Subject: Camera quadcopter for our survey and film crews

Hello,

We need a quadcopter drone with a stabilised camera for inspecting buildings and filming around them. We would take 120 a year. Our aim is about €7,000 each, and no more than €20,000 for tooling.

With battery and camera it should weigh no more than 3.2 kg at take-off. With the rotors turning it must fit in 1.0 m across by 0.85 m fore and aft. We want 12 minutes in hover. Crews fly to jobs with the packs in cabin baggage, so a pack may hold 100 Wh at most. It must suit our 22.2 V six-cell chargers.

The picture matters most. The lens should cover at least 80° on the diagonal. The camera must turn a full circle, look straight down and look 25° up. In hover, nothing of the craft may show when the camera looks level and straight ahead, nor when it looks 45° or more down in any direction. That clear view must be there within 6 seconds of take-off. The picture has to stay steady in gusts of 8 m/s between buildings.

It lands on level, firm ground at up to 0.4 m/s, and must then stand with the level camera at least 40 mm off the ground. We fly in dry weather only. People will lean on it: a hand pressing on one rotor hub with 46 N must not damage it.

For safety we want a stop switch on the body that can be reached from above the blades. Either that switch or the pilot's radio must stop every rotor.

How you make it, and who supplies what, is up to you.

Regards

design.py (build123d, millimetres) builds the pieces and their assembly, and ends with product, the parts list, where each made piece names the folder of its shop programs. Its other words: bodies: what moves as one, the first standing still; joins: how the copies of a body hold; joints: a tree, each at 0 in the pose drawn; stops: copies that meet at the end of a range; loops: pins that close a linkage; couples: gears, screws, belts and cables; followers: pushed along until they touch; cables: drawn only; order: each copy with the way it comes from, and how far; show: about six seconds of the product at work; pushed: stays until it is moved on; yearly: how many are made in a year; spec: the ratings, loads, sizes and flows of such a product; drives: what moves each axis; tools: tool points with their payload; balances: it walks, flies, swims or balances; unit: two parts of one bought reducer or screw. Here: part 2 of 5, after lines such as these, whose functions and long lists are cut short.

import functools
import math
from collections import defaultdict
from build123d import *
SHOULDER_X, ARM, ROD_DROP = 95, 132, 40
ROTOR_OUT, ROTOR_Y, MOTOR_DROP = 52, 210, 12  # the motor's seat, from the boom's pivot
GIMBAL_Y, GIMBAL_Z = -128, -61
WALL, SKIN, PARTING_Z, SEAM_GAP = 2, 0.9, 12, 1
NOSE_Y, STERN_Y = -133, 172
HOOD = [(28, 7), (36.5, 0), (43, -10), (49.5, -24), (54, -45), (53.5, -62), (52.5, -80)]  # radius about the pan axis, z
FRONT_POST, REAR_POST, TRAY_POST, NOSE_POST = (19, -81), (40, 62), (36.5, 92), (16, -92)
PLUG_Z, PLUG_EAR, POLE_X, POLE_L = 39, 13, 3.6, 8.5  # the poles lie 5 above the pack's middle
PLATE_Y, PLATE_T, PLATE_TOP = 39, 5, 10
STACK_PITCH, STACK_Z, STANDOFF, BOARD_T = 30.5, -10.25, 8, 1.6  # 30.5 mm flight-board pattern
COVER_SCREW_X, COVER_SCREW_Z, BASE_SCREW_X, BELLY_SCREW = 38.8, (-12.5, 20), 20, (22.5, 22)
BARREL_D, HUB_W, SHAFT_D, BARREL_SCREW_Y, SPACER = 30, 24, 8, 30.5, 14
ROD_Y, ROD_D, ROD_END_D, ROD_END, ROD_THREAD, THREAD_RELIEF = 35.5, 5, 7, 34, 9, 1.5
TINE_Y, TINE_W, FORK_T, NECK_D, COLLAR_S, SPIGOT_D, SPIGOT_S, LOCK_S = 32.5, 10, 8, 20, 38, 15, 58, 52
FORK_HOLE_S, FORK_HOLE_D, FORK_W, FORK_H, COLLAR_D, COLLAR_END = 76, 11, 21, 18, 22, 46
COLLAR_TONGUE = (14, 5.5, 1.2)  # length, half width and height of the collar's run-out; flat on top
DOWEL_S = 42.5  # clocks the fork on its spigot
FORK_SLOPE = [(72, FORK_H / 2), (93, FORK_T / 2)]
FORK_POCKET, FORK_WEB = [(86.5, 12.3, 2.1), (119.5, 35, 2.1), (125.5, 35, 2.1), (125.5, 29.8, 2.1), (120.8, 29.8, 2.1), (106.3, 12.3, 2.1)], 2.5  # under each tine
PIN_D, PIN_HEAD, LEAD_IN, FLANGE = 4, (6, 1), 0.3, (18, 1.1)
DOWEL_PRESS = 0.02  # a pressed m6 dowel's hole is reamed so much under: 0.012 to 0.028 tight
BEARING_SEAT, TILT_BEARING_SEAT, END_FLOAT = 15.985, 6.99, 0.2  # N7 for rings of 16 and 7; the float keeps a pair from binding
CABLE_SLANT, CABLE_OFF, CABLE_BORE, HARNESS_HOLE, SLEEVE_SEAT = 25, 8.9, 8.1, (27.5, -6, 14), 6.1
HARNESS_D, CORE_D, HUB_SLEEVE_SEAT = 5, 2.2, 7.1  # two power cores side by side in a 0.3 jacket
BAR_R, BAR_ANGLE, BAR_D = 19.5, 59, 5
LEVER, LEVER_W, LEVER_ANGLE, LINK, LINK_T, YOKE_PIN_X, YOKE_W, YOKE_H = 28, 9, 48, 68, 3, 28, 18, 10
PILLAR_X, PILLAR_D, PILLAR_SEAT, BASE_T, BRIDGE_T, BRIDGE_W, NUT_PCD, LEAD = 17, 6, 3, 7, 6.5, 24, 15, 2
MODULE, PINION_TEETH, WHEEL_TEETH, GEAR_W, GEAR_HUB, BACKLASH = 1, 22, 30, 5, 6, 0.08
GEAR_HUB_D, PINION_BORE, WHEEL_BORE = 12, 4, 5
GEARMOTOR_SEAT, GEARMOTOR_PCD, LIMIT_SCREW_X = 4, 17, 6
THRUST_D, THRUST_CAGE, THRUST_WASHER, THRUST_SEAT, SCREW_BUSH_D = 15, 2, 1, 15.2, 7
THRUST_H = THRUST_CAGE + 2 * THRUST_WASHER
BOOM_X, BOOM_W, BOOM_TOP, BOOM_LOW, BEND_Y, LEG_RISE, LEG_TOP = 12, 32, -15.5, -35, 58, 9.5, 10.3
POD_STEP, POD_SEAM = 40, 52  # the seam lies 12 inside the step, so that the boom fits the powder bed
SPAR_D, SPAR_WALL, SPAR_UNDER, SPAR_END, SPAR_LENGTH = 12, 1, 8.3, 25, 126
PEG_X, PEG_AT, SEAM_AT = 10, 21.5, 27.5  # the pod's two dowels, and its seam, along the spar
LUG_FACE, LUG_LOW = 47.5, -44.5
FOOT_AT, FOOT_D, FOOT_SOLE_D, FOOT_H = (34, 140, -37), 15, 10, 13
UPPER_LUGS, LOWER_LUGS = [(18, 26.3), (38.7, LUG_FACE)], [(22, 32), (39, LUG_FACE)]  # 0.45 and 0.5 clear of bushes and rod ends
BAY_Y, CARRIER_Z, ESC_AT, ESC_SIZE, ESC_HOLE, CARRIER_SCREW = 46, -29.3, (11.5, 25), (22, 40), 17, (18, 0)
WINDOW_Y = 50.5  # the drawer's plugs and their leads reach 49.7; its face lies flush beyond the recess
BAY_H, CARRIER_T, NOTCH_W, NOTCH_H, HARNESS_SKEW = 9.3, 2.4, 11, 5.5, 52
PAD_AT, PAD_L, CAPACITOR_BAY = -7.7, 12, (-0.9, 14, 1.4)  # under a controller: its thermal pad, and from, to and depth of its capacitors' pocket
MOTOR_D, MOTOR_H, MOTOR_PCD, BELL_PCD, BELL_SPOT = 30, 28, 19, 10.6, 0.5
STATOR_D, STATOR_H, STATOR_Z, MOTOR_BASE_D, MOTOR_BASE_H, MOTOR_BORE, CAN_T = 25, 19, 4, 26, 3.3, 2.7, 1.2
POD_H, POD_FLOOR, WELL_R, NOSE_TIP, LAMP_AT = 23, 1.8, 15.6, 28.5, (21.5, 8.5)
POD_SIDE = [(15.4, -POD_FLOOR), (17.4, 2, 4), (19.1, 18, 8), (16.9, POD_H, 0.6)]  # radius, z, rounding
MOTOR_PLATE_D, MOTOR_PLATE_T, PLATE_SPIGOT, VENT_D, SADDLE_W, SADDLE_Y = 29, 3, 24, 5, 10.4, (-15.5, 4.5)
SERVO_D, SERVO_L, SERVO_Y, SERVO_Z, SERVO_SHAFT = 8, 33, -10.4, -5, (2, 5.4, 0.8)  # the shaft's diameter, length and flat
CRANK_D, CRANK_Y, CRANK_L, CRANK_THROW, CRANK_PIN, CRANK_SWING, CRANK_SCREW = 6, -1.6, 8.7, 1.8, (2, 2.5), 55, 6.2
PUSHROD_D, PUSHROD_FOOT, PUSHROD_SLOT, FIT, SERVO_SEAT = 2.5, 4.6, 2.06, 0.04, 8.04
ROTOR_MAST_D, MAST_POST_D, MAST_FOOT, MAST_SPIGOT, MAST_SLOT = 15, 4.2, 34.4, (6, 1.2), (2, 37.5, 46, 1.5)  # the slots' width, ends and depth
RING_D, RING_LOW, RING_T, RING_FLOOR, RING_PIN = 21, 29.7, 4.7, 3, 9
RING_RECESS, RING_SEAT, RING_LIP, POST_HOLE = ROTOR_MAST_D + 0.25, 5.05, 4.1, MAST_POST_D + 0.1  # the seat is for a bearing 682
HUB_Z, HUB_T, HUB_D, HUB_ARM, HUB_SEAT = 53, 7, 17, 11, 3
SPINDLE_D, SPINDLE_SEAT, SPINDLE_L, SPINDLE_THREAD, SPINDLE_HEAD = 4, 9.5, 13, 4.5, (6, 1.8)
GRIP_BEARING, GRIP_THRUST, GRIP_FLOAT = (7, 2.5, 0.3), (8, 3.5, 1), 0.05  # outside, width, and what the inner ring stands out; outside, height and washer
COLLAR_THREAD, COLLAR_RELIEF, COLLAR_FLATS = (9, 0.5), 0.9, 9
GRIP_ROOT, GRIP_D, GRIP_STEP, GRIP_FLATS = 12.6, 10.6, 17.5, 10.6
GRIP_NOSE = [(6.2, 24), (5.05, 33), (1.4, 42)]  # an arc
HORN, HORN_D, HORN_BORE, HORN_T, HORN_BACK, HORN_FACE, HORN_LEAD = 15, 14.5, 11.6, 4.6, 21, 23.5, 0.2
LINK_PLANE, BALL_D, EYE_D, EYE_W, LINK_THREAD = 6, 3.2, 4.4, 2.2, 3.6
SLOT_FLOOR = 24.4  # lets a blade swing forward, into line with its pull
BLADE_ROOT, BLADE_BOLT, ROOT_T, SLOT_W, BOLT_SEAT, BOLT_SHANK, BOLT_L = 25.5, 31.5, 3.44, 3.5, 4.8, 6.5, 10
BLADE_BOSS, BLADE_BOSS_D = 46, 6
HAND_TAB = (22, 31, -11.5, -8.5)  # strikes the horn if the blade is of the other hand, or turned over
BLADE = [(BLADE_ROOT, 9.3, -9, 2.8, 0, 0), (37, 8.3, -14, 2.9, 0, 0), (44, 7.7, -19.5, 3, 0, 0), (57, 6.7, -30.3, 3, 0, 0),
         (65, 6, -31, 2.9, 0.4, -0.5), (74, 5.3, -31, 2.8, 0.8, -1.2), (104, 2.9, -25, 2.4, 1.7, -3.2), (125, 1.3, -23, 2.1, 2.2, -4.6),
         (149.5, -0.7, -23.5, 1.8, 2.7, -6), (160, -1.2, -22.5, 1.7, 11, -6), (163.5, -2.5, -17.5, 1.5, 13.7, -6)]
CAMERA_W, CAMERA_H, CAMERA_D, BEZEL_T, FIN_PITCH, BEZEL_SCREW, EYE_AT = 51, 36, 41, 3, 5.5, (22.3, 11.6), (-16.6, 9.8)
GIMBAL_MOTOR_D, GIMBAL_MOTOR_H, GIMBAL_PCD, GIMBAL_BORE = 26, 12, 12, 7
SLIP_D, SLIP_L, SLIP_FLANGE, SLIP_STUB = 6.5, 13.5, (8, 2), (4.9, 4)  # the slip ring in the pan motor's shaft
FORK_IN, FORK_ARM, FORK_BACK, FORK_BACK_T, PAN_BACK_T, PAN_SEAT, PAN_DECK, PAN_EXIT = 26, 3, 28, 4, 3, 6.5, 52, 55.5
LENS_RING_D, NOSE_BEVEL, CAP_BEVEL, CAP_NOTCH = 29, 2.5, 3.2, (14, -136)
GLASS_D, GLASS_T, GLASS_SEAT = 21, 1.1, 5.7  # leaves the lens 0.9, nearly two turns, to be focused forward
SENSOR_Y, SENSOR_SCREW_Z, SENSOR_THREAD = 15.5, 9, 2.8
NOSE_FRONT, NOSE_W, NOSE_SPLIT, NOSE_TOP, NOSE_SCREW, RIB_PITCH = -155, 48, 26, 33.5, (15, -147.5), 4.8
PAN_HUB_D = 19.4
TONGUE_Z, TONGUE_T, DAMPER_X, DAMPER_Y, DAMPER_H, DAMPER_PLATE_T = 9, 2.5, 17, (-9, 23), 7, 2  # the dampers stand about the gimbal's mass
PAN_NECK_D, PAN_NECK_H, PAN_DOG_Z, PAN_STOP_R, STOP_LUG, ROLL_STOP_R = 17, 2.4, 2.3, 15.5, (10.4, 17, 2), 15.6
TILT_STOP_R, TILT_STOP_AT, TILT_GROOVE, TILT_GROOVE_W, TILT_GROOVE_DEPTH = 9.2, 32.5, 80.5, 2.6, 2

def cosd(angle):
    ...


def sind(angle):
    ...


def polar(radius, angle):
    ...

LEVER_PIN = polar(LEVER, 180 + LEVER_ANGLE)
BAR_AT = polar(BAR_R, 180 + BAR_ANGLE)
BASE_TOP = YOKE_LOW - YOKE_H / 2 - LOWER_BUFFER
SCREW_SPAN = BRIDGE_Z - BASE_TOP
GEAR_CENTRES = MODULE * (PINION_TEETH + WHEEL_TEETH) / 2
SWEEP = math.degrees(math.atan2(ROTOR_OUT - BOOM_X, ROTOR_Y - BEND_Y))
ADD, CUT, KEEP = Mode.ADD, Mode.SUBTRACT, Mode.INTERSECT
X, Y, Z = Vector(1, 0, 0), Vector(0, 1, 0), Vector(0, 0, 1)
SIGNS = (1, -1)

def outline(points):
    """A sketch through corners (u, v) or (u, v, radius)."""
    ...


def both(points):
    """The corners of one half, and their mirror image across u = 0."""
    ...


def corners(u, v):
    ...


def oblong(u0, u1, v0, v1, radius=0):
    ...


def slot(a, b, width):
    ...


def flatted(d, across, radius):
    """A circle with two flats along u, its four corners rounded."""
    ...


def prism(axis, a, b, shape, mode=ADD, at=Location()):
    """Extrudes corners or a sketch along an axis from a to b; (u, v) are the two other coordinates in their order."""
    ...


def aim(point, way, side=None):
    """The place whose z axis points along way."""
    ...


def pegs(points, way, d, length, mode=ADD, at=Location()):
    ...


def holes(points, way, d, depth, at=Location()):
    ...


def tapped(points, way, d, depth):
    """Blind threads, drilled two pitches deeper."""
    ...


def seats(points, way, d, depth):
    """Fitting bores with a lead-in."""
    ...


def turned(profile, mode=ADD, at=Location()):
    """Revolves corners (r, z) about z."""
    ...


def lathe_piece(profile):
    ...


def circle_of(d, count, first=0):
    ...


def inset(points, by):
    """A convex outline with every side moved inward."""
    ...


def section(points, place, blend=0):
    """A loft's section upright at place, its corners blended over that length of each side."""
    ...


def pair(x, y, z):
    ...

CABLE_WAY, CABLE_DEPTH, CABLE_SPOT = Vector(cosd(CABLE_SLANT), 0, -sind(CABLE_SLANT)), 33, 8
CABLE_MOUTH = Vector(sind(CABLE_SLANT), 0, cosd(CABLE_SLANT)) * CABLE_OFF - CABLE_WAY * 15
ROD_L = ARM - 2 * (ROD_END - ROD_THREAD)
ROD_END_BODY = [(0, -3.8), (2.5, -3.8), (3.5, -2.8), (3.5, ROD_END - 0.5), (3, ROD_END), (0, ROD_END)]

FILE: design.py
def on_barrel(limb):
    """The barrel's circle with a limb, the two corners between them rounded for the cutter."""
    with BuildSketch() as sketch:
        Circle(BARREL_D / 2)
        add(limb)
        fillet([v for v in sketch.vertices() if abs(Vector(v).length - BARREL_D / 2) < 0.001 and abs(v.Y) > 0.001], 3.2)
    return sketch.sketch


def make_arm_hub():
    """The middle length of the barrel, with the arm's neck and the lift lever."""
    recess = FLANGE[1] + END_FLOAT / 2
    with BuildSketch() as lever:
        for a, b in (((0, 0), LEVER_PIN), (LEVER_PIN, BAR_AT), (BAR_AT, (SHAFT_D, 0))):
            add(slot(a, b, LEVER_W))
    with BuildPart() as hub:
        prism("Y", -HUB_W / 2, HUB_W / 2, on_barrel(outline(oblong(0, BARREL_D / 2 + 0.5, -NECK_D / 2, NECK_D / 2))))
        prism("Y", -YOKE_W / 2, YOKE_W / 2, on_barrel(lever.sketch))
        pegs([(BARREL_D / 2, 0, 0)], X, NECK_D, COLLAR_S - BARREL_D / 2)
        pegs([(COLLAR_S, 0, 0)], X, SPIGOT_D - 0.1, SPIGOT_S - COLLAR_S)
        chamfer(hub.edges().sort_by(Axis.X)[-1], 0.6)
        for s in SIGNS:
            holes([(0, s * HUB_W / 2, 0)], -Y * s, FLANGE[0] + 0.5, recess)
            seats([(0, s * (HUB_W / 2 - recess), 0)], -Y * s, BEARING_SEAT, HUB_W / 2)  # bearings F688
        seats([(LEVER_PIN[0], YOKE_W / 2, LEVER_PIN[1])], -Y, PIN_D, YOKE_W)
        seats([(BAR_AT[0], YOKE_W / 2, BAR_AT[1])], -Y, BAR_D + 0.03, YOKE_W)
        holes([(SPIGOT_S, 0, 0)], -X, CABLE_BORE, SPIGOT_S - 11)
        holes([CABLE_MOUTH], CABLE_WAY, CABLE_BORE, CABLE_SPOT)
        holes([CABLE_MOUTH], CABLE_WAY, HUB_SLEEVE_SEAT, CABLE_DEPTH)
        holes([(LOCK_S, 0, 0), (DOWEL_S, 0, 0)], -Z, 3, SPIGOT_D / 2)
    return hub.part


def make_arm_fork():
    half, outer, inner = FORK_T / 2, TINE_Y + TINE_W / 2, TINE_Y - TINE_W / 2
    wing = [(62, FORK_W / 2), (85, 14.5, 2.2), (87, 17.5), (92, 19, 6), (119, outer, 6), (ARM, outer), (ARM, inner), (122, inner, 5), (110, 13, 5)]
    long, wide, high = COLLAR_TONGUE
    tongue = [(COLLAR_END, wide), (COLLAR_END + long / 2, wide, 12), (COLLAR_END + long, 2.5, 2)]
    with BuildPart() as fork:
        prism("Y", -FORK_W / 2, FORK_W / 2, [(COLLAR_END, -FORK_H / 2), (COLLAR_END, FORK_H / 2), *FORK_SLOPE, *[(s, -z) for s, z in FORK_SLOPE[::-1]]])
        prism("Z", FORK_H / 2, FORK_H / 2 + high, [*tongue, *[(p[0], -p[1], *p[2:]) for p in tongue[::-1]]])
        prism("Z", -half, half, [*wing, *[(p[0], -p[1], *p[2:]) for p in wing[::-1]]])
        for s in SIGNS:
            pegs([(ARM, s * inner, 0)], Y * s, FORK_T, TINE_W)
        pegs([(COLLAR_S, 0, 0)], X, COLLAR_D, COLLAR_END - COLLAR_S)
        prism("Z", -half, half, oblong(96, 104, -10, 10, 2.2), CUT)
        for s in SIGNS:
            prism("Z", -half, half - FORK_WEB, [(u, s * v, radius) for u, v, radius in FORK_POCKET], CUT)
        holes([(FORK_HOLE_S, 0, -10)], Z, FORK_HOLE_D, 20)
        seats([(COLLAR_S, 0, 0)], X, SPIGOT_D, SPIGOT_S - COLLAR_S + 0.5)
        holes([(COLLAR_S, 0, 0)], X, CABLE_BORE, FORK_HOLE_S - COLLAR_S)
        seats([(ARM, -outer, 0)], Y, 5.5, 2 * outer)
        holes([(LOCK_S, 0, 0)], -Z, 3.4, FORK_H / 2)
        holes([(DOWEL_S, 0, 0)], -Z, 3 - DOWEL_PRESS, COLLAR_D / 2)
    return fork.part


def make_rod():
    with BuildPart() as rod:
        turned([(0, 0), (1.5, 0), (2, 0.5), (2, ROD_THREAD - THREAD_RELIEF), (1.5, ROD_THREAD - THREAD_RELIEF), (1.5, ROD_THREAD), (ROD_D / 2, ROD_THREAD), (ROD_D / 2, ROD_L / 2), (0, ROD_L / 2)])
        mirror(about=Plane.XY.offset(ROD_L / 2))
    return rod.part


def make_rod_end():
    with BuildPart() as end:
        turned(ROD_END_BODY)
        tapped([(0, 0, ROD_END)], -Z, 4, ROD_THREAD + THREAD_RELIEF)
        for s in SIGNS:
            prism("X", -4, 4, oblong(s * 3, s * 4, -4, 6), CUT)
        holes([(0, -4, 0)], Y, PIN_D + 0.03, 8)
    return end.part


# ================================================================ Lift drive

GEARMOTOR_SCREWS = [(x, y - GEAR_CENTRES) for x, y in circle_of(GEARMOTOR_PCD, 4, 45)]
NUT_SCREWS = circle_of(NUT_PCD, 2, 45)


def make_base_plate():
    with BuildPart() as base:
        prism("Z", -BASE_T, 0, oblong(-27, 27, -PLATE_Y, PLATE_Y, 2))
        seats([(0, 0, 0)], -Z, THRUST_SEAT, THRUST_H)
        seats([(0, 0, -BASE_T)], Z, SCREW_BUSH_D, BASE_T)
        holes([(0, -GEAR_CENTRES, 0)], -Z, 12, BASE_T)
        holes([(0, -GEAR_CENTRES, 0)], -Z, 24.3, GEARMOTOR_SEAT)
        holes([(x, y, 0) for x, y in GEARMOTOR_SCREWS], -Z, 2.7, BASE_T)
        seats(pair(PILLAR_X, 0, 0), -Z, PILLAR_D, PILLAR_SEAT)
        holes(pair(PILLAR_X, 0, 0), -Z, 3.4, BASE_T)
        holes([(x, y, 0) for x, y in corners(*BELLY_SCREW)], -Z, 3, BASE_T)
        prism("Z", -BASE_T, 0, oblong(-15, 15, 18, PLATE_Y - 4, 4), CUT)
        prism("Z", -2, 0, slot((-9.2, BRIDGE_W / 2 + BOARD_T / 2), (9.2, BRIDGE_W / 2 + BOARD_T / 2), 1.8), CUT)
        for s in SIGNS:
            tapped(pair(BASE_SCREW_X, s * PLATE_Y, -BASE_T / 2), -Y * s, 3, 8)
    return base.part


def make_bridge():
    with BuildPart() as bridge:
        prism("Z", 0, BRIDGE_T, both([(10, BRIDGE_W / 2, 3), (PILLAR_X + 6, 5, 4), (PILLAR_X + 6, -5, 4), (10, -BRIDGE_W / 2, 3)]))
        seats([(0, 0, 0)], Z, BEARING_SEAT, 5 + END_FLOAT)  # bearing 625
        holes([(0, 0, 0)], Z, 12, BRIDGE_T)
        seats(pair(PILLAR_X, 0, 0), Z, PILLAR_D, PILLAR_SEAT)
        holes(pair(PILLAR_X, 0, 0), Z, 3.4, BRIDGE_T)
        tapped(pair(LIMIT_SCREW_X, BRIDGE_W / 2, BRIDGE_T / 2), -Y, 2, 4.2)
    return bridge.part


def make_yoke():
    with BuildPart() as yoke:
        prism("Z", -YOKE_H / 2, YOKE_H / 2, oblong(-YOKE_PIN_X - 4.5, YOKE_PIN_X + 4.5, -YOKE_W / 2, YOKE_W / 2, 1))
        holes([(0, 0, -YOKE_H / 2)], Z, 10.2, YOKE_H)
        seats(pair(PILLAR_X, 0, YOKE_H / 2), -Z, 8, YOKE_H)
        holes([(x, y, -YOKE_H / 2) for x, y in NUT_SCREWS], Z, 3, YOKE_H)
        seats(pair(YOKE_PIN_X, YOKE_W / 2, 0), -Y, PIN_D, YOKE_W)
        holes([(0, YOKE_W / 2, 0)], -Y, 4.05, 2)
    return yoke.part


def make_lift_link():
    with BuildPart() as link:
        prism("Z", 0, LINK_T, slot((0, 0), (LINK, 0), 7.5))
        seats([(0, 0, 0), (LINK, 0, 0)], Z, PIN_D, LINK_T)
    return link.part


def spur_gear(teeth, bore):
    """Involute teeth of 20 degrees, with a hub under them for the set screw."""
    pitch = MODULE * teeth / 2
    base, root, tip = pitch * cosd(20), pitch - 1.25 * MODULE, pitch + MODULE

    def involute(r):
        angle = math.acos(min(base / r, 1))
        return math.degrees(math.tan(angle) - angle)

    def half(r):
        return math.degrees((math.pi * MODULE / 2 - BACKLASH) / 2 / pitch) + involute(pitch) - involute(r)

    with BuildPart() as gear:
        with BuildSketch():
            with BuildLine():
                for k in range(teeth):
                    mid = k * 360 / teeth
                    for s in SIGNS:
                        ThreePointArc(*[polar(r, mid + s * half(r)) for r in (base, pitch + 0.2 * MODULE, tip)])
                        Line(polar(root, mid + s * half(base)), polar(base, mid + s * half(base)))
                    Line(polar(tip, mid - half(tip)), polar(tip, mid + half(tip)))
                    Line(polar(root, mid + half(base)), polar(root, mid + 360 / teeth - half(base)))
            make_face()
        extrude(amount=-GEAR_W)
        pegs([(0, 0, -GEAR_W)], -Z, GEAR_HUB_D, GEAR_HUB)
        holes([(0, 0, 0)], -Z, bore, GEAR_W + GEAR_HUB)
        holes([(0, 0, -GEAR_W - GEAR_HUB / 2)], X, 3, GEAR_HUB_D / 2)
    return gear.part


def make_pinion():
    return spur_gear(PINION_TEETH, PINION_BORE)


def make_gear_wheel():
    return spur_gear(WHEEL_TEETH, WHEEL_BORE)


# ================================================================ Booms and pods

POD = Pos(ROTOR_OUT, ROTOR_Y, -MOTOR_DROP) * Rot(0, 0, -SWEEP)
CROWN = Pos(0, 0, LEG_TOP + MOTOR_DROP) * Rot(LEG_RISE, 0, 0)  # the top face of leg and neck, seen from the pod
SPAR = CROWN * aim((0, -SPAR_END, -SPAR_UNDER), -Y, X)
MOTOR_SCREWS, VENTS = circle_of(MOTOR_PCD, 4, 45), circle_of(MOTOR_PCD - 2, 4)[:3]
SERVO_WAY = (2.6, -8.2)  # of its lead, under the spar
NOSE_FACE = Pos(0, 0, 17.1) * Rot(-5.9, 0, 0)  # the top of the pod's nose
SEAM_SECTION = (30.9, 18.8)
ESC_Z, CARRIER_H = CARRIER_Z + CARRIER_T + 0.8, BAY_H - 0.3
HARNESS_Z = CARRIER_Z + CARRIER_H - NOTCH_H / 2
HARNESS_WAY = Vector(cosd(HARNESS_SKEW), -sind(HARNESS_SKEW))
ESC_SCREWS = [(ESC_AT[0], s * ESC_AT[1] + t * ESC_HOLE) for s in SIGNS for t in SIGNS]


def boom_section(width, top, low, place, wall=0):
    shape = both([(width / 2 - 3.5, top), (width / 2, top - 3.5), (width / 2, low + 4), (width / 2 - 4, low)])
    return section(inset(shape, wall), place, 1.1 * (not wall))


def leg_section(along, width, height, pod, wall=0):
    top = LEG_TOP + MOTOR_DROP - along * math.tan(math.radians(LEG_RISE))
    return boom_section(width, top, top - height, pod * Pos(0, -along, 0), wall)


def boom_half(wall):
    middle = [boom_section(BOOM_W, BOOM_TOP, BOOM_LOW, Pos(BOOM_X, y, 0), wall) for y in (0, BEND_Y - 7)]
    leg = [leg_section(along, width, height, POD, wall) for along, width, height in ((149, BOOM_W, 21.5), (67, BOOM_W, 21.5), (POD_SEAM + 3 * wall, *SEAM_SECTION))]
    return Solid.make_loft(middle + leg, ruled=True)


def boom_room():
    """The hollow of half a boom, less the spar's sleeves, the lugs' roots and the frame of the bay."""
    with BuildPart() as room:
        add(boom_half(WALL))
        for start, length in ((SEAM_AT - 7.5, 20), (SPAR_LENGTH - 14, 16)):
            holes([(0, 0, start)], Z, SPAR_D + 4, length, POD * SPAR)
            prism("Z", start, start + length, oblong(-1, 1, -15, 15), CUT, POD * SPAR)
        prism("Z", BOOM_LOW, CARRIER_Z, [(-5, 0), (30, 0), (30, 4), (1, 4), (1, LOWER_LUGS[0][0]), (30, LOWER_LUGS[0][0] + 12), (30, BAY_Y + 3), (4, BAY_Y + 3), (-2, BAY_Y + 18), (-5, BAY_Y + 18)], CUT)
        prism("Z", CARRIER_Z + BAY_H, BOOM_TOP, oblong(-5, 1, 0, WINDOW_Y), CUT)
        prism("X", -5, 30, [(BAY_Y - 18, BOOM_TOP), (BAY_Y - 8, BOOM_TOP - 4), (BAY_Y + 6, BOOM_TOP - 4), (BAY_Y + 16, BOOM_TOP)], CUT)
        prism("Z", BOOM_LOW, BOOM_TOP, [(-5, WINDOW_Y), (2, WINDOW_Y), (2, WINDOW_Y + 6), (-1, WINDOW_Y + 17), (-5, WINDOW_Y + 17)], CUT)
        prism("Z", 38, 58, oblong(-1, 1, -15, 0), CUT, POD * SPAR)  # a web takes the foot's push up to the spar
    return room.part


def leg_marks(crown):
    """The recessed strip, the trough, the slanted marks and the wrapped grooves."""
    prism("Z", -0.7, 2, oblong(-3.6, 3.6, -149, -75), CUT, crown)
    prism("Z", -0.9, 2, both([(3, -72), (3, -29), (5.5, -19.5)]), CUT, crown)
    for s in SIGNS:
        prism("Z", -0.7, 2, slot((s * 6.5, -67), (s * 11, -75), 1.8), CUT, crown)
        prism("Z", -0.7, 2, slot((s * 6.5, -49), (s * 10.5, -43.5), 1.8), CUT, crown)
        prism("X", s * 15, s * 18, slot((-68, -9.5), (-50, -9.5), 1.2), CUT, crown)
        for y in (-54, -57, -60):
            prism("Y", y - 1.2, y, [(s * x, z) for x, z in ((9.5, 1), (9.5, -0.6), (11.7, -0.6), (14.9, -3.9), (14.9, -6.5), (18, -6.5), (18, 1))], CUT, crown)
            prism("Y", y - 1.2, y, oblong(s * 14.7, s * 18, -20, -12.5), CUT, crown)


def make_boom():
    with BuildPart() as boom:
        add(boom_half(0))
        for lug in UPPER_LUGS:
            prism("Y", *lug, [(-4, BOOM_TOP - 4), (-4.8, 5.2, 4.5), (4.2, 5.2, 5), (16.5, BOOM_TOP), (16.5, BOOM_TOP - 1)])
        for lug in LOWER_LUGS:
            prism("Y", *lug, [(-3.6, BOOM_LOW + 4), (-4.5, LUG_LOW, 4), (6, LUG_LOW, 4), (15, BOOM_LOW), (15, BOOM_LOW + 1)])
        pegs([FOOT_AT], Z, FOOT_D + 1, 17)
        add(boom_room(), mode=CUT)
        holes([(0, 0, 0)], Z, SPAR_D + 0.2, SPAR_LENGTH, POD * SPAR)
        holes([(0, 0, 0)], Z, SPAR_D - 2 * SPAR_WALL, SPAR_LENGTH + 4, POD * SPAR)
        holes(pair(PEG_X, 0, PEG_AT), Z, 3, 15, POD * SPAR)
        holes(pair(*SERVO_WAY, PEG_AT), Z, 2.2, 21, POD * SPAR)
        prism("X", -6, -1, oblong(-1, WINDOW_Y, CARRIER_Z, CARRIER_Z + BAY_H), CUT)
        holes([(*CARRIER_SCREW, BOOM_LOW)], Z, 3.4, 7)
        for y in (8, 15):
            prism("Z", BOOM_LOW - 1, BOOM_LOW + 3, slot((7, y), (16, y), 3.5), CUT)  # cooling slots
        holes([(0, 0, 0), (0, 0, -ROD_DROP)], Y, PIN_D, LUG_FACE)
        holes([(0, LUG_FACE, 0), (0, LUG_FACE, -ROD_DROP)], -Y, PIN_HEAD[0] + 0.4, PIN_HEAD[1])  # the pins' heads lie flush
        prism("Y", LOWER_LUGS[0][1], LOWER_LUGS[1][0], [(-5, BOOM_LOW - 1), (-5, BOOM_LOW + 4), (2, BOOM_LOW), (2, BOOM_LOW - 1)], CUT)
        leg_marks(POD * CROWN)
        mirror(about=Plane.XZ)
    return boom.part


def make_spar():
    return lathe_piece(oblong(SPAR_D / 2 - SPAR_WALL, SPAR_D / 2, 0, SPAR_LENGTH))

def make_pod():
    ledge, keel = MOTOR_BASE_D / 2 + 0.5, SADDLE_W / 2 + 0.2
    with BuildPart() as pod:
        turned([(0, -POD_FLOOR), *POD_SIDE, (0, POD_H)])
        for rows in (((POD_SEAM, *SEAM_SECTION), (POD_STEP, 30, 16.6)), ((POD_STEP, 28.6, 15.8), (8, 27, 18.5))):
            add(Solid.make_loft([leg_section(*row, Location()) for row in rows], ruled=True))
        with BuildSketch(Plane.XZ.offset(-9)):
            add(outline(oblong(-14.6, 14.6, 0, 16.2, 1.5)))
        with BuildSketch(Plane.XZ.offset(-NOSE_TIP)):
            add(outline(oblong(-10, 10, 7, 14.2, 1.2)))
        loft()
        prism("Y", -POD_SEAM, SADDLE_Y[0] - 0.1, both([(keel, SERVO_Z - keel, keel - 1), (keel, 4)]))  # the servo's keel under the neck
        for p in pair(PEG_X, 0, SEAM_AT + 2):
            turned([(0, 0), (1.5, 0), (1.5, 9), (1.4, 9), (1.4, 9.5), (0, 10.3)], CUT, SPAR * aim(p, -Z))
        # The well; its ledge, and the lip over the leads' way, keep the leads off the bell
        turned([(0, 0), (WELL_R - 0.6, 0), (WELL_R - 0.6, 1.9), (ledge, 1.9), (ledge, 3.1), (WELL_R, 3.1), (WELL_R, POD_H), (0, POD_H)], CUT)
        holes([(0, 0, 0)], Z, SPAR_D + 0.2, POD_SEAM, SPAR)
        prism("X", -5, 5, [(-11, 0), (-15.7, 0.5), (-20, 2.9), (-26, 3.8), (-26, 14), (-21.5, 14), (-19.5, 8), (-16.8, 4.2), (-11, 4.2)], CUT)
        # Seats of the motor plate and of the servo
        holes([(0, 0, 0)], -Z, PLATE_SPIGOT + 0.2, POD_FLOOR)
        prism("Z", -POD_FLOOR, 1, oblong(-keel + 0.1, keel - 0.1, SADDLE_Y[0] - 0.1, 0), CUT)
        holes([(0, 0, SERVO_Z)], -Y, SERVO_D + 0.2, POD_SEAM)
        prism("Y", -POD_SEAM, SERVO_Y - SERVO_L - 1, oblong(-3.5, 3.5, SERVO_Z, 3), CUT)
        leg_marks(CROWN)
        holes(pair(8.3, -24, 1), -Z, 3.2, 5, CROWN)
        holes([(-16, -33, -SPAR_UNDER)], X, 3.4, 32, CROWN)  # glue ports
        prism("Y", LAMP_AT[0], NOSE_TIP, oblong(-7.6, 7.6, LAMP_AT[1] - 0.1, LAMP_AT[1] + 4.3), CUT)
        prism("X", -2.5, 2.5, [(12.5, 0.3), (14.8, 0.3), (17.5, 4.8), (22, 9), (22, 12), (16.5, 6), (12.5, 3.6)], CUT)
        # Two sunk panels with a dimple each on the nose, and two slots on the shoulder
        for s in SIGNS:
            prism("Z", -0.5, 2, oblong(s * 3.6, s * 9.6, 20, 26.5, 1), CUT, NOSE_FACE)
            holes([(s * 6.6, 23.5, -0.8)], Z, 3.6, 2, NOSE_FACE)
            prism("Y", 17.3, 21, slot((-3.4, POD_H - 2.6), (3.4, POD_H - 2.6), 1), CUT, Rot(0, 0, s * 26))
    return pod.part


def make_motor_plate():
    """Its spigot reaches through the pod's floor: the motor is screwed to metal, which takes its heat out to the air. The saddle holds servo, crank and pushrod."""
    low = 2 * SERVO_Z
    with BuildPart() as plate:
        pegs([(0, 0, -MOTOR_PLATE_T)], Z, MOTOR_PLATE_D, MOTOR_PLATE_T - POD_FLOOR)
        pegs([(0, 0, 0)], -Z, PLATE_SPIGOT, POD_FLOOR)
        prism("Z", low, 0, oblong(-SADDLE_W / 2, SADDLE_W / 2, *SADDLE_Y, 1))
        holes([(x, y, -MOTOR_PLATE_T) for x, y in MOTOR_SCREWS], -Z, 5.2, -low)
        holes([(x, y, 0) for x, y in MOTOR_SCREWS], -Z, 2.7, MOTOR_PLATE_T)
        holes([(x, y, 0) for x, y in VENTS], -Z, VENT_D, MOTOR_PLATE_T)
        seats([(0, 0, 0)], -Z, CRANK_D, -low)
        seats([(0, SADDLE_Y[0], SERVO_Z)], Y, SERVO_SEAT, SERVO_Y - SADDLE_Y[0])
        holes([(0, SADDLE_Y[0], SERVO_Z)], Y, CRANK_D, -SADDLE_Y[0])
    return plate.part


CRANK_BORE = (SERVO_SHAFT[0] + 0.05, SERVO_SHAFT[1] + 0.6)
CRANK_BODY = [((CRANK_D - FIT) / 2 - LEAD_IN, -CRANK_L), ((CRANK_D - FIT) / 2, LEAD_IN - CRANK_L), ((CRANK_D - FIT) / 2, 0)]
PUSHROD_TOP, PUSHROD_FLAT = RING_LOW - SERVO_Z, CRANK_Y + 0.1
PUSHROD = [(0, -PUSHROD_FOOT / 2), ((CRANK_D - FIT) / 2, -PUSHROD_FOOT / 2), ((CRANK_D - FIT) / 2, PUSHROD_FOOT / 2), (PUSHROD_D / 2, PUSHROD_FOOT / 2),
           (PUSHROD_D / 2, PUSHROD_TOP), (0.985, PUSHROD_TOP), (0.985, PUSHROD_TOP + 2.1), (0.8, PUSHROD_TOP + 2.3), (0, PUSHROD_TOP + 2.3)]  # for a bearing 682


def make_crank():
    """Its journal runs in the motor plate, and so keeps the blades' load off the servo's shaft."""
    with BuildPart() as crank:
        turned([(0, -CRANK_L), *CRANK_BODY, (0, 0)])
        pegs([(CRANK_THROW, 0, 0)], Z, *CRANK_PIN)
        holes([(0, 0, -CRANK_L)], Z, *CRANK_BORE)
        holes([(0, 0, -CRANK_SCREW)], X, 2, CRANK_D / 2)
    return crank.part


def make_pushrod():
    """The crank's pin runs in the slot of its foot, and the crank's face against the flat."""
    face, half = PUSHROD_FLAT, PUSHROD_SLOT / 2
    with BuildPart() as rod:
        turned(PUSHROD)
        prism("Z", -PUSHROD_FOOT / 2, PUSHROD_FOOT / 2, oblong(-4, 4, -4, face), CUT)
        prism("Z", -half, half, oblong(-4, 4, -4, face + CRANK_PIN[1]), CUT)
    return rod.part


def make_controller_carrier():
    """The recessed panel in the boom's side: a drawer that carries and cools two speed controllers."""
    with BuildPart() as carrier:
        floor = [(-2, BAY_Y + 2), (-0.5, BAY_Y + 2), (1.7, BAY_Y - 0.2, 2.2), (23.5, BAY_Y - 0.2)]
        prism("Z", 0, CARRIER_T, [*floor, *[(p[0], -p[1], *p[2:]) for p in floor[::-1]]])
        face = [(-2, BAY_Y - 1.5, 2.2), (-4, BAY_Y + 0.5), (-4, WINDOW_Y - 0.2), (-0.5, WINDOW_Y - 0.2)]
        prism("Z", 0, CARRIER_H, [*face, *[(p[0], -p[1], *p[2:]) for p in face[::-1]]])
        prism("Z", CARRIER_H - NOTCH_H, CARRIER_H, oblong(-3, 0, -NOTCH_W / 2, NOTCH_W / 2), CUT)
        for s in SIGNS:
            prism("Z", CARRIER_T - CAPACITOR_BAY[2], CARRIER_T, oblong(0.3, 28, *[s * (ESC_AT[1] + y) for y in CAPACITOR_BAY[:2]], 2.2), CUT)
        pegs([(x, y, 0) for x, y in ESC_SCREWS], Z, 5, ESC_Z - CARRIER_Z)
        pegs([(*CARRIER_SCREW, 0)], Z, 6, 4.5)
        holes([(x, y, 0) for x, y in ESC_SCREWS], Z, 2, 4)
        holes([(*CARRIER_SCREW, 0)], Z, 3, 5)
    return carrier.part


# ================================================================ Rotor heads

BELL_SCREWS = circle_of(BELL_PCD, 3, 60)
MAST_LOW, MAST_TOP = MOTOR_H - BELL_SPOT, HUB_Z - HUB_T / 2
SPIGOT_R, SPIGOT_TOP = MAST_SPIGOT[0] / 2 - 0.02, MAST_TOP + MAST_SPIGOT[1] - 0.2
ROTOR_MAST = [(2, MAST_LOW), (ROTOR_MAST_D / 2, MAST_LOW), (ROTOR_MAST_D / 2, MAST_TOP), (SPIGOT_R, MAST_TOP), (SPIGOT_R, SPIGOT_TOP - 0.2), (SPIGOT_R - 0.2, SPIGOT_TOP), (2, SPIGOT_TOP)]
HUB_BUTTON = [(0, -6), (1.1, -6), (1.5, -5.6), (1.5, -THREAD_RELIEF), (1.1, -THREAD_RELIEF), (1.1, 0), (7.8, 0), (7.8, 1.2), (6.4, 2.3), (5.4, 2.3), (5.2, 2.8), (0, 2.8)]
# From the screw's head inward: outer bearing, thrust bearing, and the collar with the inner bearing
SPINDLE_END, RACE_W = SPINDLE_SEAT + SPINDLE_L, GRIP_BEARING[1] + 2 * GRIP_BEARING[2]
OUTER_RACE, INNER_RACE = SPINDLE_END - RACE_W, HUB_ARM + GRIP_FLOAT
THRUST_AT, COLLAR_FACE = OUTER_RACE - GRIP_THRUST[1], INNER_RACE + GRIP_BEARING[2]
GRIP_SHANK = [(GRIP_D / 2, GRIP_ROOT), (GRIP_D / 2, GRIP_STEP), (HORN_BORE / 2 - 0.1, GRIP_STEP + 0.4), (HORN_BORE / 2 - 0.1, HORN_BACK - 0.3), (HORN_BORE / 2 + 0.03, HORN_BACK),
              (HORN_BORE / 2 + 0.03, HORN_FACE), (GRIP_NOSE[0][0], HORN_FACE)]  # knurled under the horn
GRIP_BORE = [(4.25, GRIP_ROOT), (4.25, OUTER_RACE + 0.2), (GRIP_BEARING[0] / 2 + 0.01, OUTER_RACE + 0.4), (GRIP_BEARING[0] / 2 + 0.01, SPINDLE_END - GRIP_BEARING[2] + 0.1),
             (3.15, SPINDLE_END - GRIP_BEARING[2] + 0.1), (3.15, SLOT_FLOOR + 0.3)]
GRIP_THREAD_END = THRUST_AT + 0.5
COLLAR_OUTSIDE = [(GRIP_D / 2, COLLAR_FACE), (GRIP_D / 2, GRIP_ROOT), (4.15, GRIP_ROOT), (4.15, GRIP_ROOT + COLLAR_RELIEF), (COLLAR_THREAD[0] / 2, GRIP_ROOT + COLLAR_RELIEF), (COLLAR_THREAD[0] / 2, THRUST_AT - 0.3),
                  (COLLAR_THREAD[0] / 2 - 0.3, THRUST_AT)]
COLLAR_INSIDE = [(GRIP_BEARING[0] / 2 + 0.21, COLLAR_FACE), (GRIP_BEARING[0] / 2 + 0.01, COLLAR_FACE + 0.2), (GRIP_BEARING[0] / 2 + 0.01, COLLAR_FACE + GRIP_BEARING[1]), (2.9, COLLAR_FACE + GRIP_BEARING[1]),
                 (2.9, INNER_RACE + RACE_W + 0.3), (2.15, INNER_RACE + RACE_W + 0.3), (2.15, THRUST_AT)]


def make_rotor_mast():
    """It stands in the bell's spot faces on three posts, which guide the pitch ring and take it round."""
    wide, low, high, deep = MAST_SLOT
    with BuildPart() as mast:
        turned([(r, max(z, MAST_FOOT)) for r, z in ROTOR_MAST])
        pegs([(x, y, MAST_LOW) for x, y in BELL_SCREWS], Z, MAST_POST_D, MAST_FOOT - MAST_LOW)
        holes([(x, y, MAST_LOW) for x, y in BELL_SCREWS], Z, 2.7, MAST_TOP - MAST_LOW)
        for k in range(3):
            prism("X", ROTOR_MAST_D / 2 - deep, ROTOR_MAST_D, slot((0, low), (0, high), wide), CUT, Rot(0, 0, 120 * k))
    return mast.part


def make_rotor_hub():
    with BuildPart() as hub:
        with BuildSketch(Plane.XY.offset(-HUB_T / 2)) as star:
            Circle(HUB_D / 2)
            with PolarLocations(HUB_ARM / 2, 3):
                Rectangle(HUB_ARM, HUB_T)
            fillet([v for v in star.vertices() if Vector(v).length < HUB_ARM], 2.2)
        extrude(amount=HUB_T)
        holes([(0, 0, HUB_T / 2)], -Z, 3, HUB_T)
        holes([(x, y, -HUB_T / 2) for x, y in BELL_SCREWS], Z, 2.7, HUB_T)
        holes([(x, y, HUB_T / 2) for x, y in BELL_SCREWS], -Z, 4.7, HUB_SEAT)
        seats([(0, 0, -HUB_T / 2)], Z, *MAST_SPIGOT)
        for x, y in circle_of(2, 3):
            holes([(x * HUB_ARM, y * HUB_ARM, 0)], (-x, -y, 0), SPINDLE_D, HUB_ARM - SPINDLE_SEAT)
            tapped([(x * SPINDLE_SEAT, y * SPINDLE_SEAT, 0)], (-x, -y, 0), 3, SPINDLE_THREAD + 0.8)
    return hub.part


def make_hub_button():
    return lathe_piece(HUB_BUTTON)


def make_anticlockwise_ring():
    """Slides on the mast's posts and carries the three links. Its bearing lies under a lip, for the blades always press it down."""
    with BuildPart() as ring:
        pegs([(0, 0, 0)], Z, RING_D, RING_T)
        for k in range(3):
            turn = Rot(0, 0, 120 * k)
            prism("Z", 0, RING_T, oblong(0, LINK_PLANE, 6, RING_PIN + 2), ADD, turn)
            prism("Z", 0, RING_T, [(LINK_PLANE, RING_PIN - 2.8, 1.6), (12, RING_PIN - 2.8), (12, 14), (LINK_PLANE, 14)], CUT, turn)
            tapped([(turn * Pos(LINK_PLANE, RING_PIN, RING_T / 2)).position], (-cosd(120 * k), -sind(120 * k), 0), 1.6, LINK_THREAD)
        holes([(0, 0, RING_FLOOR)], Z, RING_RECESS, RING_T)
        holes([(0, 0, 0)], Z, RING_SEAT, 2.3)
        holes([(0, 0, 0)], Z, RING_LIP, RING_T)
        holes([(x, y, 0) for x, y in BELL_SCREWS], Z, POST_HOLE, RING_T)
    return ring.part


def make_clockwise_ring():
    return mirror(make_anticlockwise_ring(), Plane.XZ)


def make_blade_grip():
    """Along z. At top speed blade and grip pull 0.5 kN, through collar, thrust bearing and screw; their 0.8 N m of bending puts 95 N on each ball bearing.
    The key reaches the screw through the blade's slot."""
    with BuildPart() as grip:
        with BuildSketch(Plane.XZ):
            with BuildLine():
                ThreePointArc(*GRIP_NOSE)
                Polyline(GRIP_NOSE[2], (0, GRIP_NOSE[2][1]), (0, GRIP_BORE[-1][1]), *GRIP_BORE[::-1], *GRIP_SHANK, GRIP_NOSE[0])
            make_face()
        revolve(axis=Axis.Z)
        holes([(0, 0, GRIP_ROOT)], Z, COLLAR_THREAD[0], GRIP_THREAD_END - GRIP_ROOT)
        for s in SIGNS:
            prism("Z", GRIP_STEP, HORN_FACE, oblong(-7, 7, s * GRIP_FLATS / 2, s * 7), CUT)  # clock the horn
        prism("Z", SLOT_FLOOR, 43, oblong(-7, 7, -SLOT_W / 2, SLOT_W / 2), CUT)
        holes([(0, -7, BLADE_BOLT)], Y, 3, 14)
        holes([(0, 0, BLADE_BOLT)], -Y, 3.1, 7)
        holes([(0, -BOLT_SEAT, BLADE_BOLT)], -Y, 6, 4)
    return grip.part


def make_grip_collar():
    """Closes the grip, and bears on the thrust bearing."""
    with BuildPart() as collar:
        turned([*COLLAR_OUTSIDE, *COLLAR_INSIDE[::-1]])
        for s in SIGNS:
            prism("Z", COLLAR_FACE, GRIP_ROOT, oblong(s * COLLAR_FLATS / 2, s * 7, -7, 7), CUT)
    return collar.part


def make_pitch_horn():
    tip, back = LINK_PLANE + BALL_D, HORN_BACK
    with BuildPart() as horn:
        pegs([(back, 0, 0)], X, HORN_D, HORN_FACE - back)
        prism("Z", -HORN_T / 2, HORN_T / 2, [(HORN_FACE, 5), (HORN_FACE, 9.2, 2), (tip + LINK_THREAD, HORN - 3, 3.2), (tip + LINK_THREAD, HORN + 2, 1.5), (tip, HORN + 2, 1), (tip, HORN - 5.2, 3),
                                             (back, 6.8, 1.6), (back, 5)])
        holes([(tip, HORN, 0)], X, 1.6, LINK_THREAD)
        prism("X", back, HORN_FACE, flatted(HORN_BORE, GRIP_FLATS + 0.14, 2.1), CUT)
        chamfer(horn.faces().sort_by(Axis.X)[-1].inner_wires()[0].edges(), HORN_LEAD)
    return horn.part


def chord_point(row, along, above):
    radius, _, _, _, rise, twist = row
    return Vector(radius, along, rise - 1.3 + above + along * math.tan(math.radians(twist)))


def blade_back():
    """The cambered back, carried 1 under the flat face."""
    sections = []
    for row in BLADE:
        lead, trail, thick = row[1:4]
        crown = [chord_point(row, lead + (trail - lead) * f, 0.9 + (thick - 0.9) * h) for f, h in ((0, 0), (0.07, 0.55), (0.3, 1), (0.65, 0.68), (1, 0))]
        under = [chord_point(row, trail - 0.15, -1), chord_point(row, lead + 0.15, -1)]
        sections.append(Wire([Edge.make_spline(crown, parameters=[0, 0.1, 0.33, 0.66, 1]), *Wire.make_polygon([crown[-1], *under, crown[0]], close=False).edges()]))
    return Solid.make_loft(sections, ruled=True)


def blade_bed():
    """All that lies under the flat face: the parting of the blade's mould."""
    rows = [(BLADE_ROOT - 20, *BLADE[0][1:]), *BLADE[3:], (BLADE[-1][0] + 20, *BLADE[-1][1:])]
    return Solid.make_loft([Wire.make_polygon([chord_point(r, -50, 0), chord_point(r, 30, 0), (r[0], 30, -25), (r[0], -50, -25)]) for r in rows], ruled=True)


def blade_pad():
    """The flat that the grip's jaw bears on, the round boss beyond it and the tab that keys the hand, with their draft."""
    with BuildPart() as pad:
        extrude(Pos(0, 0, -2) * outline(oblong(BLADE_ROOT + 0.3, GRIP_NOSE[2][1], -6.5, 6.5, 4)), ROOT_T + 0.7, taper=3)
        turned([(0, 0), (BLADE_BOSS_D / 2 + 0.3, 0), (BLADE_BOSS_D / 2, ROOT_T + 0.7), (0, ROOT_T + 0.7)], at=Pos(BLADE_BOSS, 0, -2))
        extrude(Pos(0, 0, -2) * outline(oblong(*HAND_TAB)), 2.7, taper=3)
    return pad.part


def blade_pin():
    with BuildPart() as pin:
        pegs([(BLADE_BOLT, 0, -3)], Z, 3.1, 8)
    return pin.part


def make_anticlockwise_blade():
    with BuildPart() as blade:
        add(blade_back())
        add(blade_pad())
        add(blade_bed(), mode=CUT)
        add(blade_pin(), mode=CUT)
    return blade.part


def make_clockwise_blade():
    return mirror(make_anticlockwise_blade(), Plane.XZ)


# ================================================================ Nose block, gimbal and camera

GIMBAL_SCREWS = circle_of(GIMBAL_PCD, 3, 90)
DAMPERS = [(s * DAMPER_X, y) for s in SIGNS for y in DAMPER_Y]
TILT_STOP = polar(TILT_STOP_R, TILT_STOP_AT)
LOST_MOTION = 180 - math.degrees(math.atan2(STOP_LUG[2], STOP_LUG[0]) + math.asin(1 / math.hypot(STOP_LUG[0], STOP_LUG[2])))
CAMERA_FRONT = -CAMERA_D / 2 + BEZEL_T
CAMERA_SHAPE = both([(20.3, CAMERA_H / 2), (CAMERA_W / 2, 11.7), (CAMERA_W / 2, -11.7), (20.3, -CAMERA_H / 2)])
TILT_SEAT = GIMBAL_MOTOR_H - FORK_IN
ROLL_SEAT = FORK_BACK + FORK_BACK_T + GIMBAL_MOTOR_H
TILT_CAP = [(8.2, 0), (9.5, 0), (9.5, 6.7), (8.2, 8), (0, 8), (0, 6.5), (8.2, 6.5)]
TILT_PIN = [(0, 0), (1.2, 0), (1.485, 0.3), (1.485, 3.3), (1.985, 3.3), (1.985, 6.8), (0, 6.8)]


def nose_plan(shrink):
    half = NOSE_W / 2 - shrink
    return both([(half, NOSE_Y), (half, NOSE_FRONT + shrink, 7 - shrink)])


def make_nose_block():
    low, deck = HOOD[0][1], TONGUE_Z + TONGUE_T
    with BuildPart() as block:
        prism("Z", low, NOSE_SPLIT, nose_plan(0))
        chamfer([e for e in block.edges().group_by(Axis.Z)[0] if e.center().Y < NOSE_Y - 1], NOSE_BEVEL)
        prism("Z", TONGUE_Z, deck, both([(23, NOSE_Y - 4), (23, NOSE_Y), (20.3, NOSE_Y, 1.6), (20.3, NOSE_POST[1] + 4, 3)]))
        prism("Z", deck, NOSE_SPLIT, oblong(-22.2, 22.2, -143, NOSE_Y + 6, 3.2), CUT)
        prism("Z", low, TONGUE_Z, oblong(-30, 30, -141.5, NOSE_Y), CUT)
        holes([(0, GIMBAL_Y, low)], Z, GIMBAL_MOTOR_D + 3, 25)
        holes([(x, y + GIMBAL_Y, low) for x, y in DAMPERS], Z, 4, 6)
        holes(pair(*NOSE_POST, TONGUE_Z), Z, 3.2, TONGUE_T)
        prism("Z", TONGUE_Z, deck, oblong(-10, 10, -109, -93, 3.2), CUT)
        prism("Z", TONGUE_Z, deck, oblong(-4, 4, GIMBAL_Y, -100), CUT)
        for k in range(-2, 3):
            prism("Z", low, low + 2, oblong(k * RIB_PITCH - 1.1, k * RIB_PITCH + 1.1, NOSE_FRONT, -141), CUT)
        for s in SIGNS:
            prism("Y", NOSE_FRONT, NOSE_FRONT + 10, oblong(s * 12, s * 30, 17.6, 21.8, 1.6), CUT)
        tapped(pair(*NOSE_SCREW, NOSE_SPLIT), -Z, 2, 5)
        holes(pair(13.8, NOSE_FRONT + 10, 20.4), Y, 2.5, 3)
    return block.part


def make_nose_cap():
    top = NOSE_TOP - NOSE_SPLIT
    with BuildPart() as cap:
        prism("Z", 0, top, nose_plan(0.6))
        chamfer([e for e in cap.edges().group_by(Axis.Z)[-1] if e.center().Y < NOSE_Y - 1], CAP_BEVEL)
        for k in range(-2, 3):
            prism("Z", top - 4, top, slot((k * RIB_PITCH, NOSE_FRONT - 3), (k * RIB_PITCH, -145), 2.2), CUT)
        for x, y, _ in pair(*CAP_NOTCH, 0):
            prism("Z", top - 1.2, top, slot((x, y), (x, NOSE_Y + 3), 2.2), CUT)
        holes(pair(*NOSE_SCREW, 0), Z, 2.2, top)
        holes(pair(*NOSE_SCREW, 4), Z, 4, top)
        prism("Z", 0, 3, oblong(-19, 19, -142, NOSE_Y + 6, 3.2), CUT)
    return cap.part


def make_damper_plate():
    with BuildPart() as plate:
        prism("Z", 0, DAMPER_PLATE_T, oblong(-21, 21, DAMPER_Y[0] - 4.2, DAMPER_Y[1] + 4.2, 4))
        holes([(0, PAN_STOP_R, 0)], Z, 3, DAMPER_PLATE_T)
        holes([(x, y, 0) for x, y in DAMPERS], Z, 4, DAMPER_PLATE_T)
        holes([(x, -y, 0) for x, y in GIMBAL_SCREWS], Z, 2.2, DAMPER_PLATE_T)
        holes([(0, 0, 0)], Z, SLIP_D + 0.1, DAMPER_PLATE_T)
    return plate.part


def make_pan_arm():
    """From the camera's centre: the hub under the nose, and the arm that reaches behind the camera."""
    top, back = PAN_SEAT - GIMBAL_Z, ROLL_SEAT + PAN_BACK_T
    with BuildPart() as arm:
        prism("X", -11, 11, [(-11, PAN_DECK), (24, PAN_DECK, 8), (back, 27, 8), (back, -11), (ROLL_SEAT, -11), (ROLL_SEAT, 16), (42, 25, 5.5), (23, 45, 5.5), (12, 45, 5.5), (10, 40), (-11, 40)])
        prism("Z", -12, top, slot((0, 0), (0, 60), 20), KEEP)
        pegs([(0, 0, PAN_DECK)], Z, PAN_HUB_D, top - PAN_DECK - PAN_NECK_H)
        pegs([(0, 0, top)], -Z, PAN_NECK_D, PAN_NECK_H)
        holes([(0, 0, PAN_DOG_Z - GIMBAL_Z)], Y, 2 - DOWEL_PRESS, PAN_HUB_D / 2)
        holes([(0, back, ROLL_STOP_R)], -Y, 3, 5)
        holes([(0, 0, 40)], Z, SLEEVE_SEAT, 30)
        holes([(0, 0, PAN_EXIT)], Y, SLEEVE_SEAT, PAN_HUB_D / 2)
        holes([(x, -y, 40) for x, y in GIMBAL_SCREWS], Z, 2.2, 30)
        holes([(x, -y, 40) for x, y in GIMBAL_SCREWS], Z, 4, top - 40 - 17.5)
        for x, z in GIMBAL_SCREWS:
            turned([(0, 0), (2.25, 0), (1.1, 1.15), (1.1, PAN_BACK_T), (0, PAN_BACK_T)], CUT, aim((x, back, z), -Y))
    return arm.part


def make_stop_ring():
    """Loose on the pan arm's neck. Its lug meets the fixed pin after half a turn, and the arm's dog after another."""
    near, far, half = STOP_LUG
    top = PAN_NECK_H - 0.4
    with BuildPart() as ring:
        turned(oblong(PAN_NECK_D / 2 + 0.2, 12, 0, top))
        prism("X", -half, half, [(-near, top), (-13, top), (-15, 0), (-far, 0), (-far, -3.3), (-near, -3.3)])
    return ring.part


def make_roll_fork():
    out, back = FORK_IN + FORK_ARM, FORK_BACK + FORK_BACK_T
    with BuildPart() as fork:
        prism("Z", -9.5, 9.5, [*both([(FORK_IN, FORK_BACK, 3.2), (FORK_IN, -13), (out, -13, 1), (out, 25, 3), (out - 5, back, 3)])])
        holes([(x, FORK_BACK, z) for x, z in GIMBAL_SCREWS], Y, 2.2, FORK_BACK_T)
        holes([(x, FORK_BACK, z) for x, z in GIMBAL_SCREWS], Y, 4, 2.2)
        holes([(-out, y, z) for y, z in GIMBAL_SCREWS], X, 2.2, FORK_ARM)
        holes([(-out, 0, 0)], X, SLEEVE_SEAT, FORK_ARM)
        seats([(out, 0, 0)], -X, 4, FORK_ARM)
        holes([(out, *TILT_STOP)], -X, 2 - DOWEL_PRESS, FORK_ARM)
    return fork.part


def make_tilt_cap():
    """Covers the tilt motor's screws and the cable's loop."""
    with BuildPart() as cap:
        turned(TILT_CAP)
        prism("X", 7, 11, slot((0, -1), (0, 4), 5), CUT)
    return cap.part


def make_tilt_pin():
    return lathe_piece(TILT_PIN)


def make_camera_housing():
    half = CAMERA_W / 2
    with BuildPart() as housing:
        prism("Y", CAMERA_FRONT, CAMERA_D / 2, CAMERA_SHAPE)
        for k in range(-3, 4):
            prism("Z", CAMERA_H / 2 - 2, CAMERA_H / 2, slot((k * FIN_PITCH, CAMERA_FRONT + 3), (k * FIN_PITCH, CAMERA_D), 2.8), CUT)
        # Rooms of the sensor, the tilt motor and the far bearing, with screwdriver holes
        prism("Y", CAMERA_FRONT, SENSOR_Y, oblong(TILT_SEAT + 2, 19.5, -15.5, 14.5, 5.2), CUT)
        prism("Y", CAMERA_FRONT, CAMERA_FRONT + 1.5, slot(EYE_AT, (-5, EYE_AT[1]), 3.2), CUT)
        holes([(-half, 0, 0)], X, GIMBAL_MOTOR_D + 1, half + TILT_SEAT)
        holes([(-half, y, z) for y, z in GIMBAL_SCREWS], X, 2.2, CAMERA_W)
        holes([(-half, 0, 0)], X, 5.5, half)
        seats([(half, 0, 0)], -X, TILT_BEARING_SEAT, 3)  # bearing 683
        holes([(half, 0, 0)], -X, 5.5, half)
        with BuildSketch(Plane.YZ.offset(half)):  # the tilt stop's groove
            with BuildLine(mode=Mode.PRIVATE):
                sweep = CenterArc((0, 0), TILT_STOP_R, -TILT_GROOVE, 2 * TILT_GROOVE)
            SlotArc(sweep, TILT_GROOVE_W)
        extrude(amount=-TILT_GROOVE_DEPTH, mode=CUT)
        tapped([(x, CAMERA_FRONT, z) for x, z in corners(*BEZEL_SCREW)], Y, 1.6, 4.4)
        tapped([(0, SENSOR_Y, s * SENSOR_SCREW_Z) for s in SIGNS], Y, 2, SENSOR_THREAD)
    return housing.part


def make_camera_bezel():
    """Its back lies on z = 0, the lens ring looks along z."""
    with BuildPart() as bezel:
        prism("Z", 0, BEZEL_T, CAMERA_SHAPE)
        turned([(0, 0), (LENS_RING_D / 2, 0), (LENS_RING_D / 2, BEZEL_T + 2), (LENS_RING_D / 2 - 2, BEZEL_T + 4), (0, BEZEL_T + 4)])
        holes([(0, 0, 0)], Z, 18, 10)
        holes([(0, 0, GLASS_SEAT)], Z, GLASS_D + 0.1, 4)
        holes([(*EYE_AT, 0)], Z, 6.1, 10)
        holes([(x, y, 0) for x, y in corners(*BEZEL_SCREW)], Z, 1.7, BEZEL_T)
        holes([(x, y, 1.3) for x, y in corners(*BEZEL_SCREW)], Z, 3.1, BEZEL_T)
    return bezel.part


# ================================================================ Circuit boards, bare

LIMIT_BOARD_L = SCREW_SPAN + BRIDGE_T + 2
LIMIT_BOARD_Z = BASE_TOP - 2
LEAD_HOLE = 3.2  # for 12 AWG
BOARDS = {  # outline, thickness, holes, their diameter
    "Flight board": (oblong(-28, 28, -19.5, 19.5, 2), BOARD_T, corners(STACK_PITCH / 2, STACK_PITCH / 2), 3.2),
    "Gimbal board": (oblong(-28, 28, -19.5, 19.5, 2), BOARD_T, corners(STACK_PITCH / 2, STACK_PITCH / 2), 3.2),
    "Power board": (oblong(-34, 34, -19.5, 19.5, 2), BOARD_T, corners(STACK_PITCH / 2, STACK_PITCH / 2), 3.2),
    "Speed controller": (oblong(-ESC_SIZE[0] / 2, ESC_SIZE[0] / 2, -ESC_SIZE[1] / 2, ESC_SIZE[1] / 2, 1), 1.2, [(0, s * ESC_HOLE) for s in SIGNS], 2.2),
    "Limit board": (oblong(-9, 9, 0, LIMIT_BOARD_L, 1), BOARD_T, [(s * LIMIT_SCREW_X, LIMIT_BOARD_L - BRIDGE_T / 2) for s in SIGNS], 2.2),
}

# Where the leads end: place on the board, and the way that the plug comes from
SOCKETS = {
    "Flight board": {"link": (0, -18.5, -Y), "satellite": (5, 18.5, Y), "compass": (-5, 18.5, Y), "port range": (27, 13.5, X), "downward": (27, 5, X), "video": (27, -5, X), "fan": (27, -14, X),
                     "starboard range": (-27, 13.5, -X), "camera": (-27, 5, -X), "gimbal": (-27, -4, -X), "limit": (-27, -13, -X)},
    "Gimbal board": {"link": (-27, -4, -X), "supply": (0, -18.5, -Y), "lift": (27, -6.5, X), "pan": (27, 7, X), "roll": (5.2, 18.5, Y), "tilt": (-5.2, 18.5, Y), "camera": (-27, 6.5, -X)},
    "Power board": {"battery": (0, 5.5, -Z), "port": (-27.5, 4.2, -Z), "starboard": (27.5, 4.2, -Z), "link": (-1.5, -18.5, -Y), "drives": (33, -5.2, X), "arming": (7, 15.5, Z)},
    "Speed controller": {"supply": (7, -17.5, -Y), "return": (-7, -17.5, -Y), "signal": (7.2, 19, Y), "lamp": (-7.2, 19, Y), "A": (-7, 5.8, Y), "B": (0, 5.8, Y), "C": (7, 5.8, Y)},
    "Limit board": {"link": (8, 26, X)},
}


def bare_board(name):
    shape, thickness, spots, d = BOARDS[name]
    with BuildPart() as board:
        prism("Z", 0, thickness, shape)
        holes([(x, y, 0) for x, y in spots], Z, d, thickness)
    return board.part


def make_flight_board():
    return bare_board("Flight board")


def make_gimbal_board():
    return bare_board("Gimbal board")


def make_power_board():
    u, v, _ = SOCKETS["Power board"]["battery"]
    with BuildPart() as board:
        add(bare_board("Power board"))
        holes([(u + s * POLE_X, v, 0) for s in SIGNS], Z, LEAD_HOLE, BOARD_T)
    return board.part


def make_speed_controller():
    return bare_board("Speed controller")


def make_limit_board():
    return bare_board("Limit board")


# ================================================================ Standard parts

# Head diameter, head height, key
HEADS = {"ISO4762": {1.6: (3, 1.6, 1.5), 2: (3.8, 2, 1.5), 2.5: (4.5, 2.5, 2), 3: (5.5, 3, 2.5), 4: (7, 4, 3)}, "ISO7380": {2.5: (4.7, 1.4, 1.5), 3: (5.7, 1.65, 2), 4: (7.6, 2.2, 2.5)},
         "TAPPING": {2.2: (4.2, 1.8, 1.5), 2.9: (5.5, 2.4, 2)}}
SCREWS = {
    "Base screw": ("ISO7380", 3, 12), "Frame screw": ("ISO7380", 3, 10), "Board screw": ("ISO7380", 3, 5),
    "Cap screw": ("ISO7380", 4, 10), "Barrel screw": ("ISO4762", 4, 12), "Motor screw": ("ISO7380", 2.5, 6),
    "Hub screw": ("ISO4762", 2.5, 30), "Link screw": ("ISO4762", 1.6, 6), "Bezel screw": ("ISO4762", 1.6, 5),
    "Short M2 screw": ("ISO4762", 2, 4), "M2 screw": ("ISO4762", 2, 5), "Long M2 screw": ("ISO4762", 2, 6), "Nose cap screw": ("ISO4762", 2, 8), "Pan screw": ("ISO4762", 2, 20),
    "Stop pin": ("ISO4762", 3, 18),
    "Shell screw": ("TAPPING", 2.9, 9.5), "Cover screw": ("TAPPING", 2.9, 13), "Small shell screw": ("TAPPING", 2.2, 6.5),
}
DOWELS = {"Pod dowel": (3, 10), "Fork dowel": (3, 6), "Pan dog": (2, 8), "Tilt stop pin": (2, 5)}
BEARINGS = {"Shoulder bearing": ("F688", 8, 10.6, 16, 5), "Screw bearing": ("625", 5, 8.5, 16, 5), "Tilt bearing": ("683", 3, 4.3, 7, 3),
            "Ring bearing": ("682", 2, 2.9, 5, 2.3), "Grip bearing": ("MR74", SPINDLE_D, 5, *GRIP_BEARING[:2])}


def hexagon(across):
    return circle_of(across / cosd(30), 6)


def make_screw(name):
    standard, d, length = SCREWS[name]
    head, high, key = HEADS[standard][d]
    crown = [(head / 2, 0.9 * high), (0.46 * head, high)] if standard == "ISO4762" else [(head / 2, 0.3 * high), (0.42 * head, 0.7 * high), (0.28 * head, high)]
    point = (0.2, 0.8 * d) if standard == "TAPPING" else (0.38 * d, 0.12 * d)
    with BuildPart() as screw:
        turned([(0, -length), (point[0], -length), (d / 2, point[1] - length), (d / 2, 0), (head / 2, 0), *crown, (0, high)])
        prism("Z", 0.45 * high, high, hexagon(key), CUT)
    return screw.part
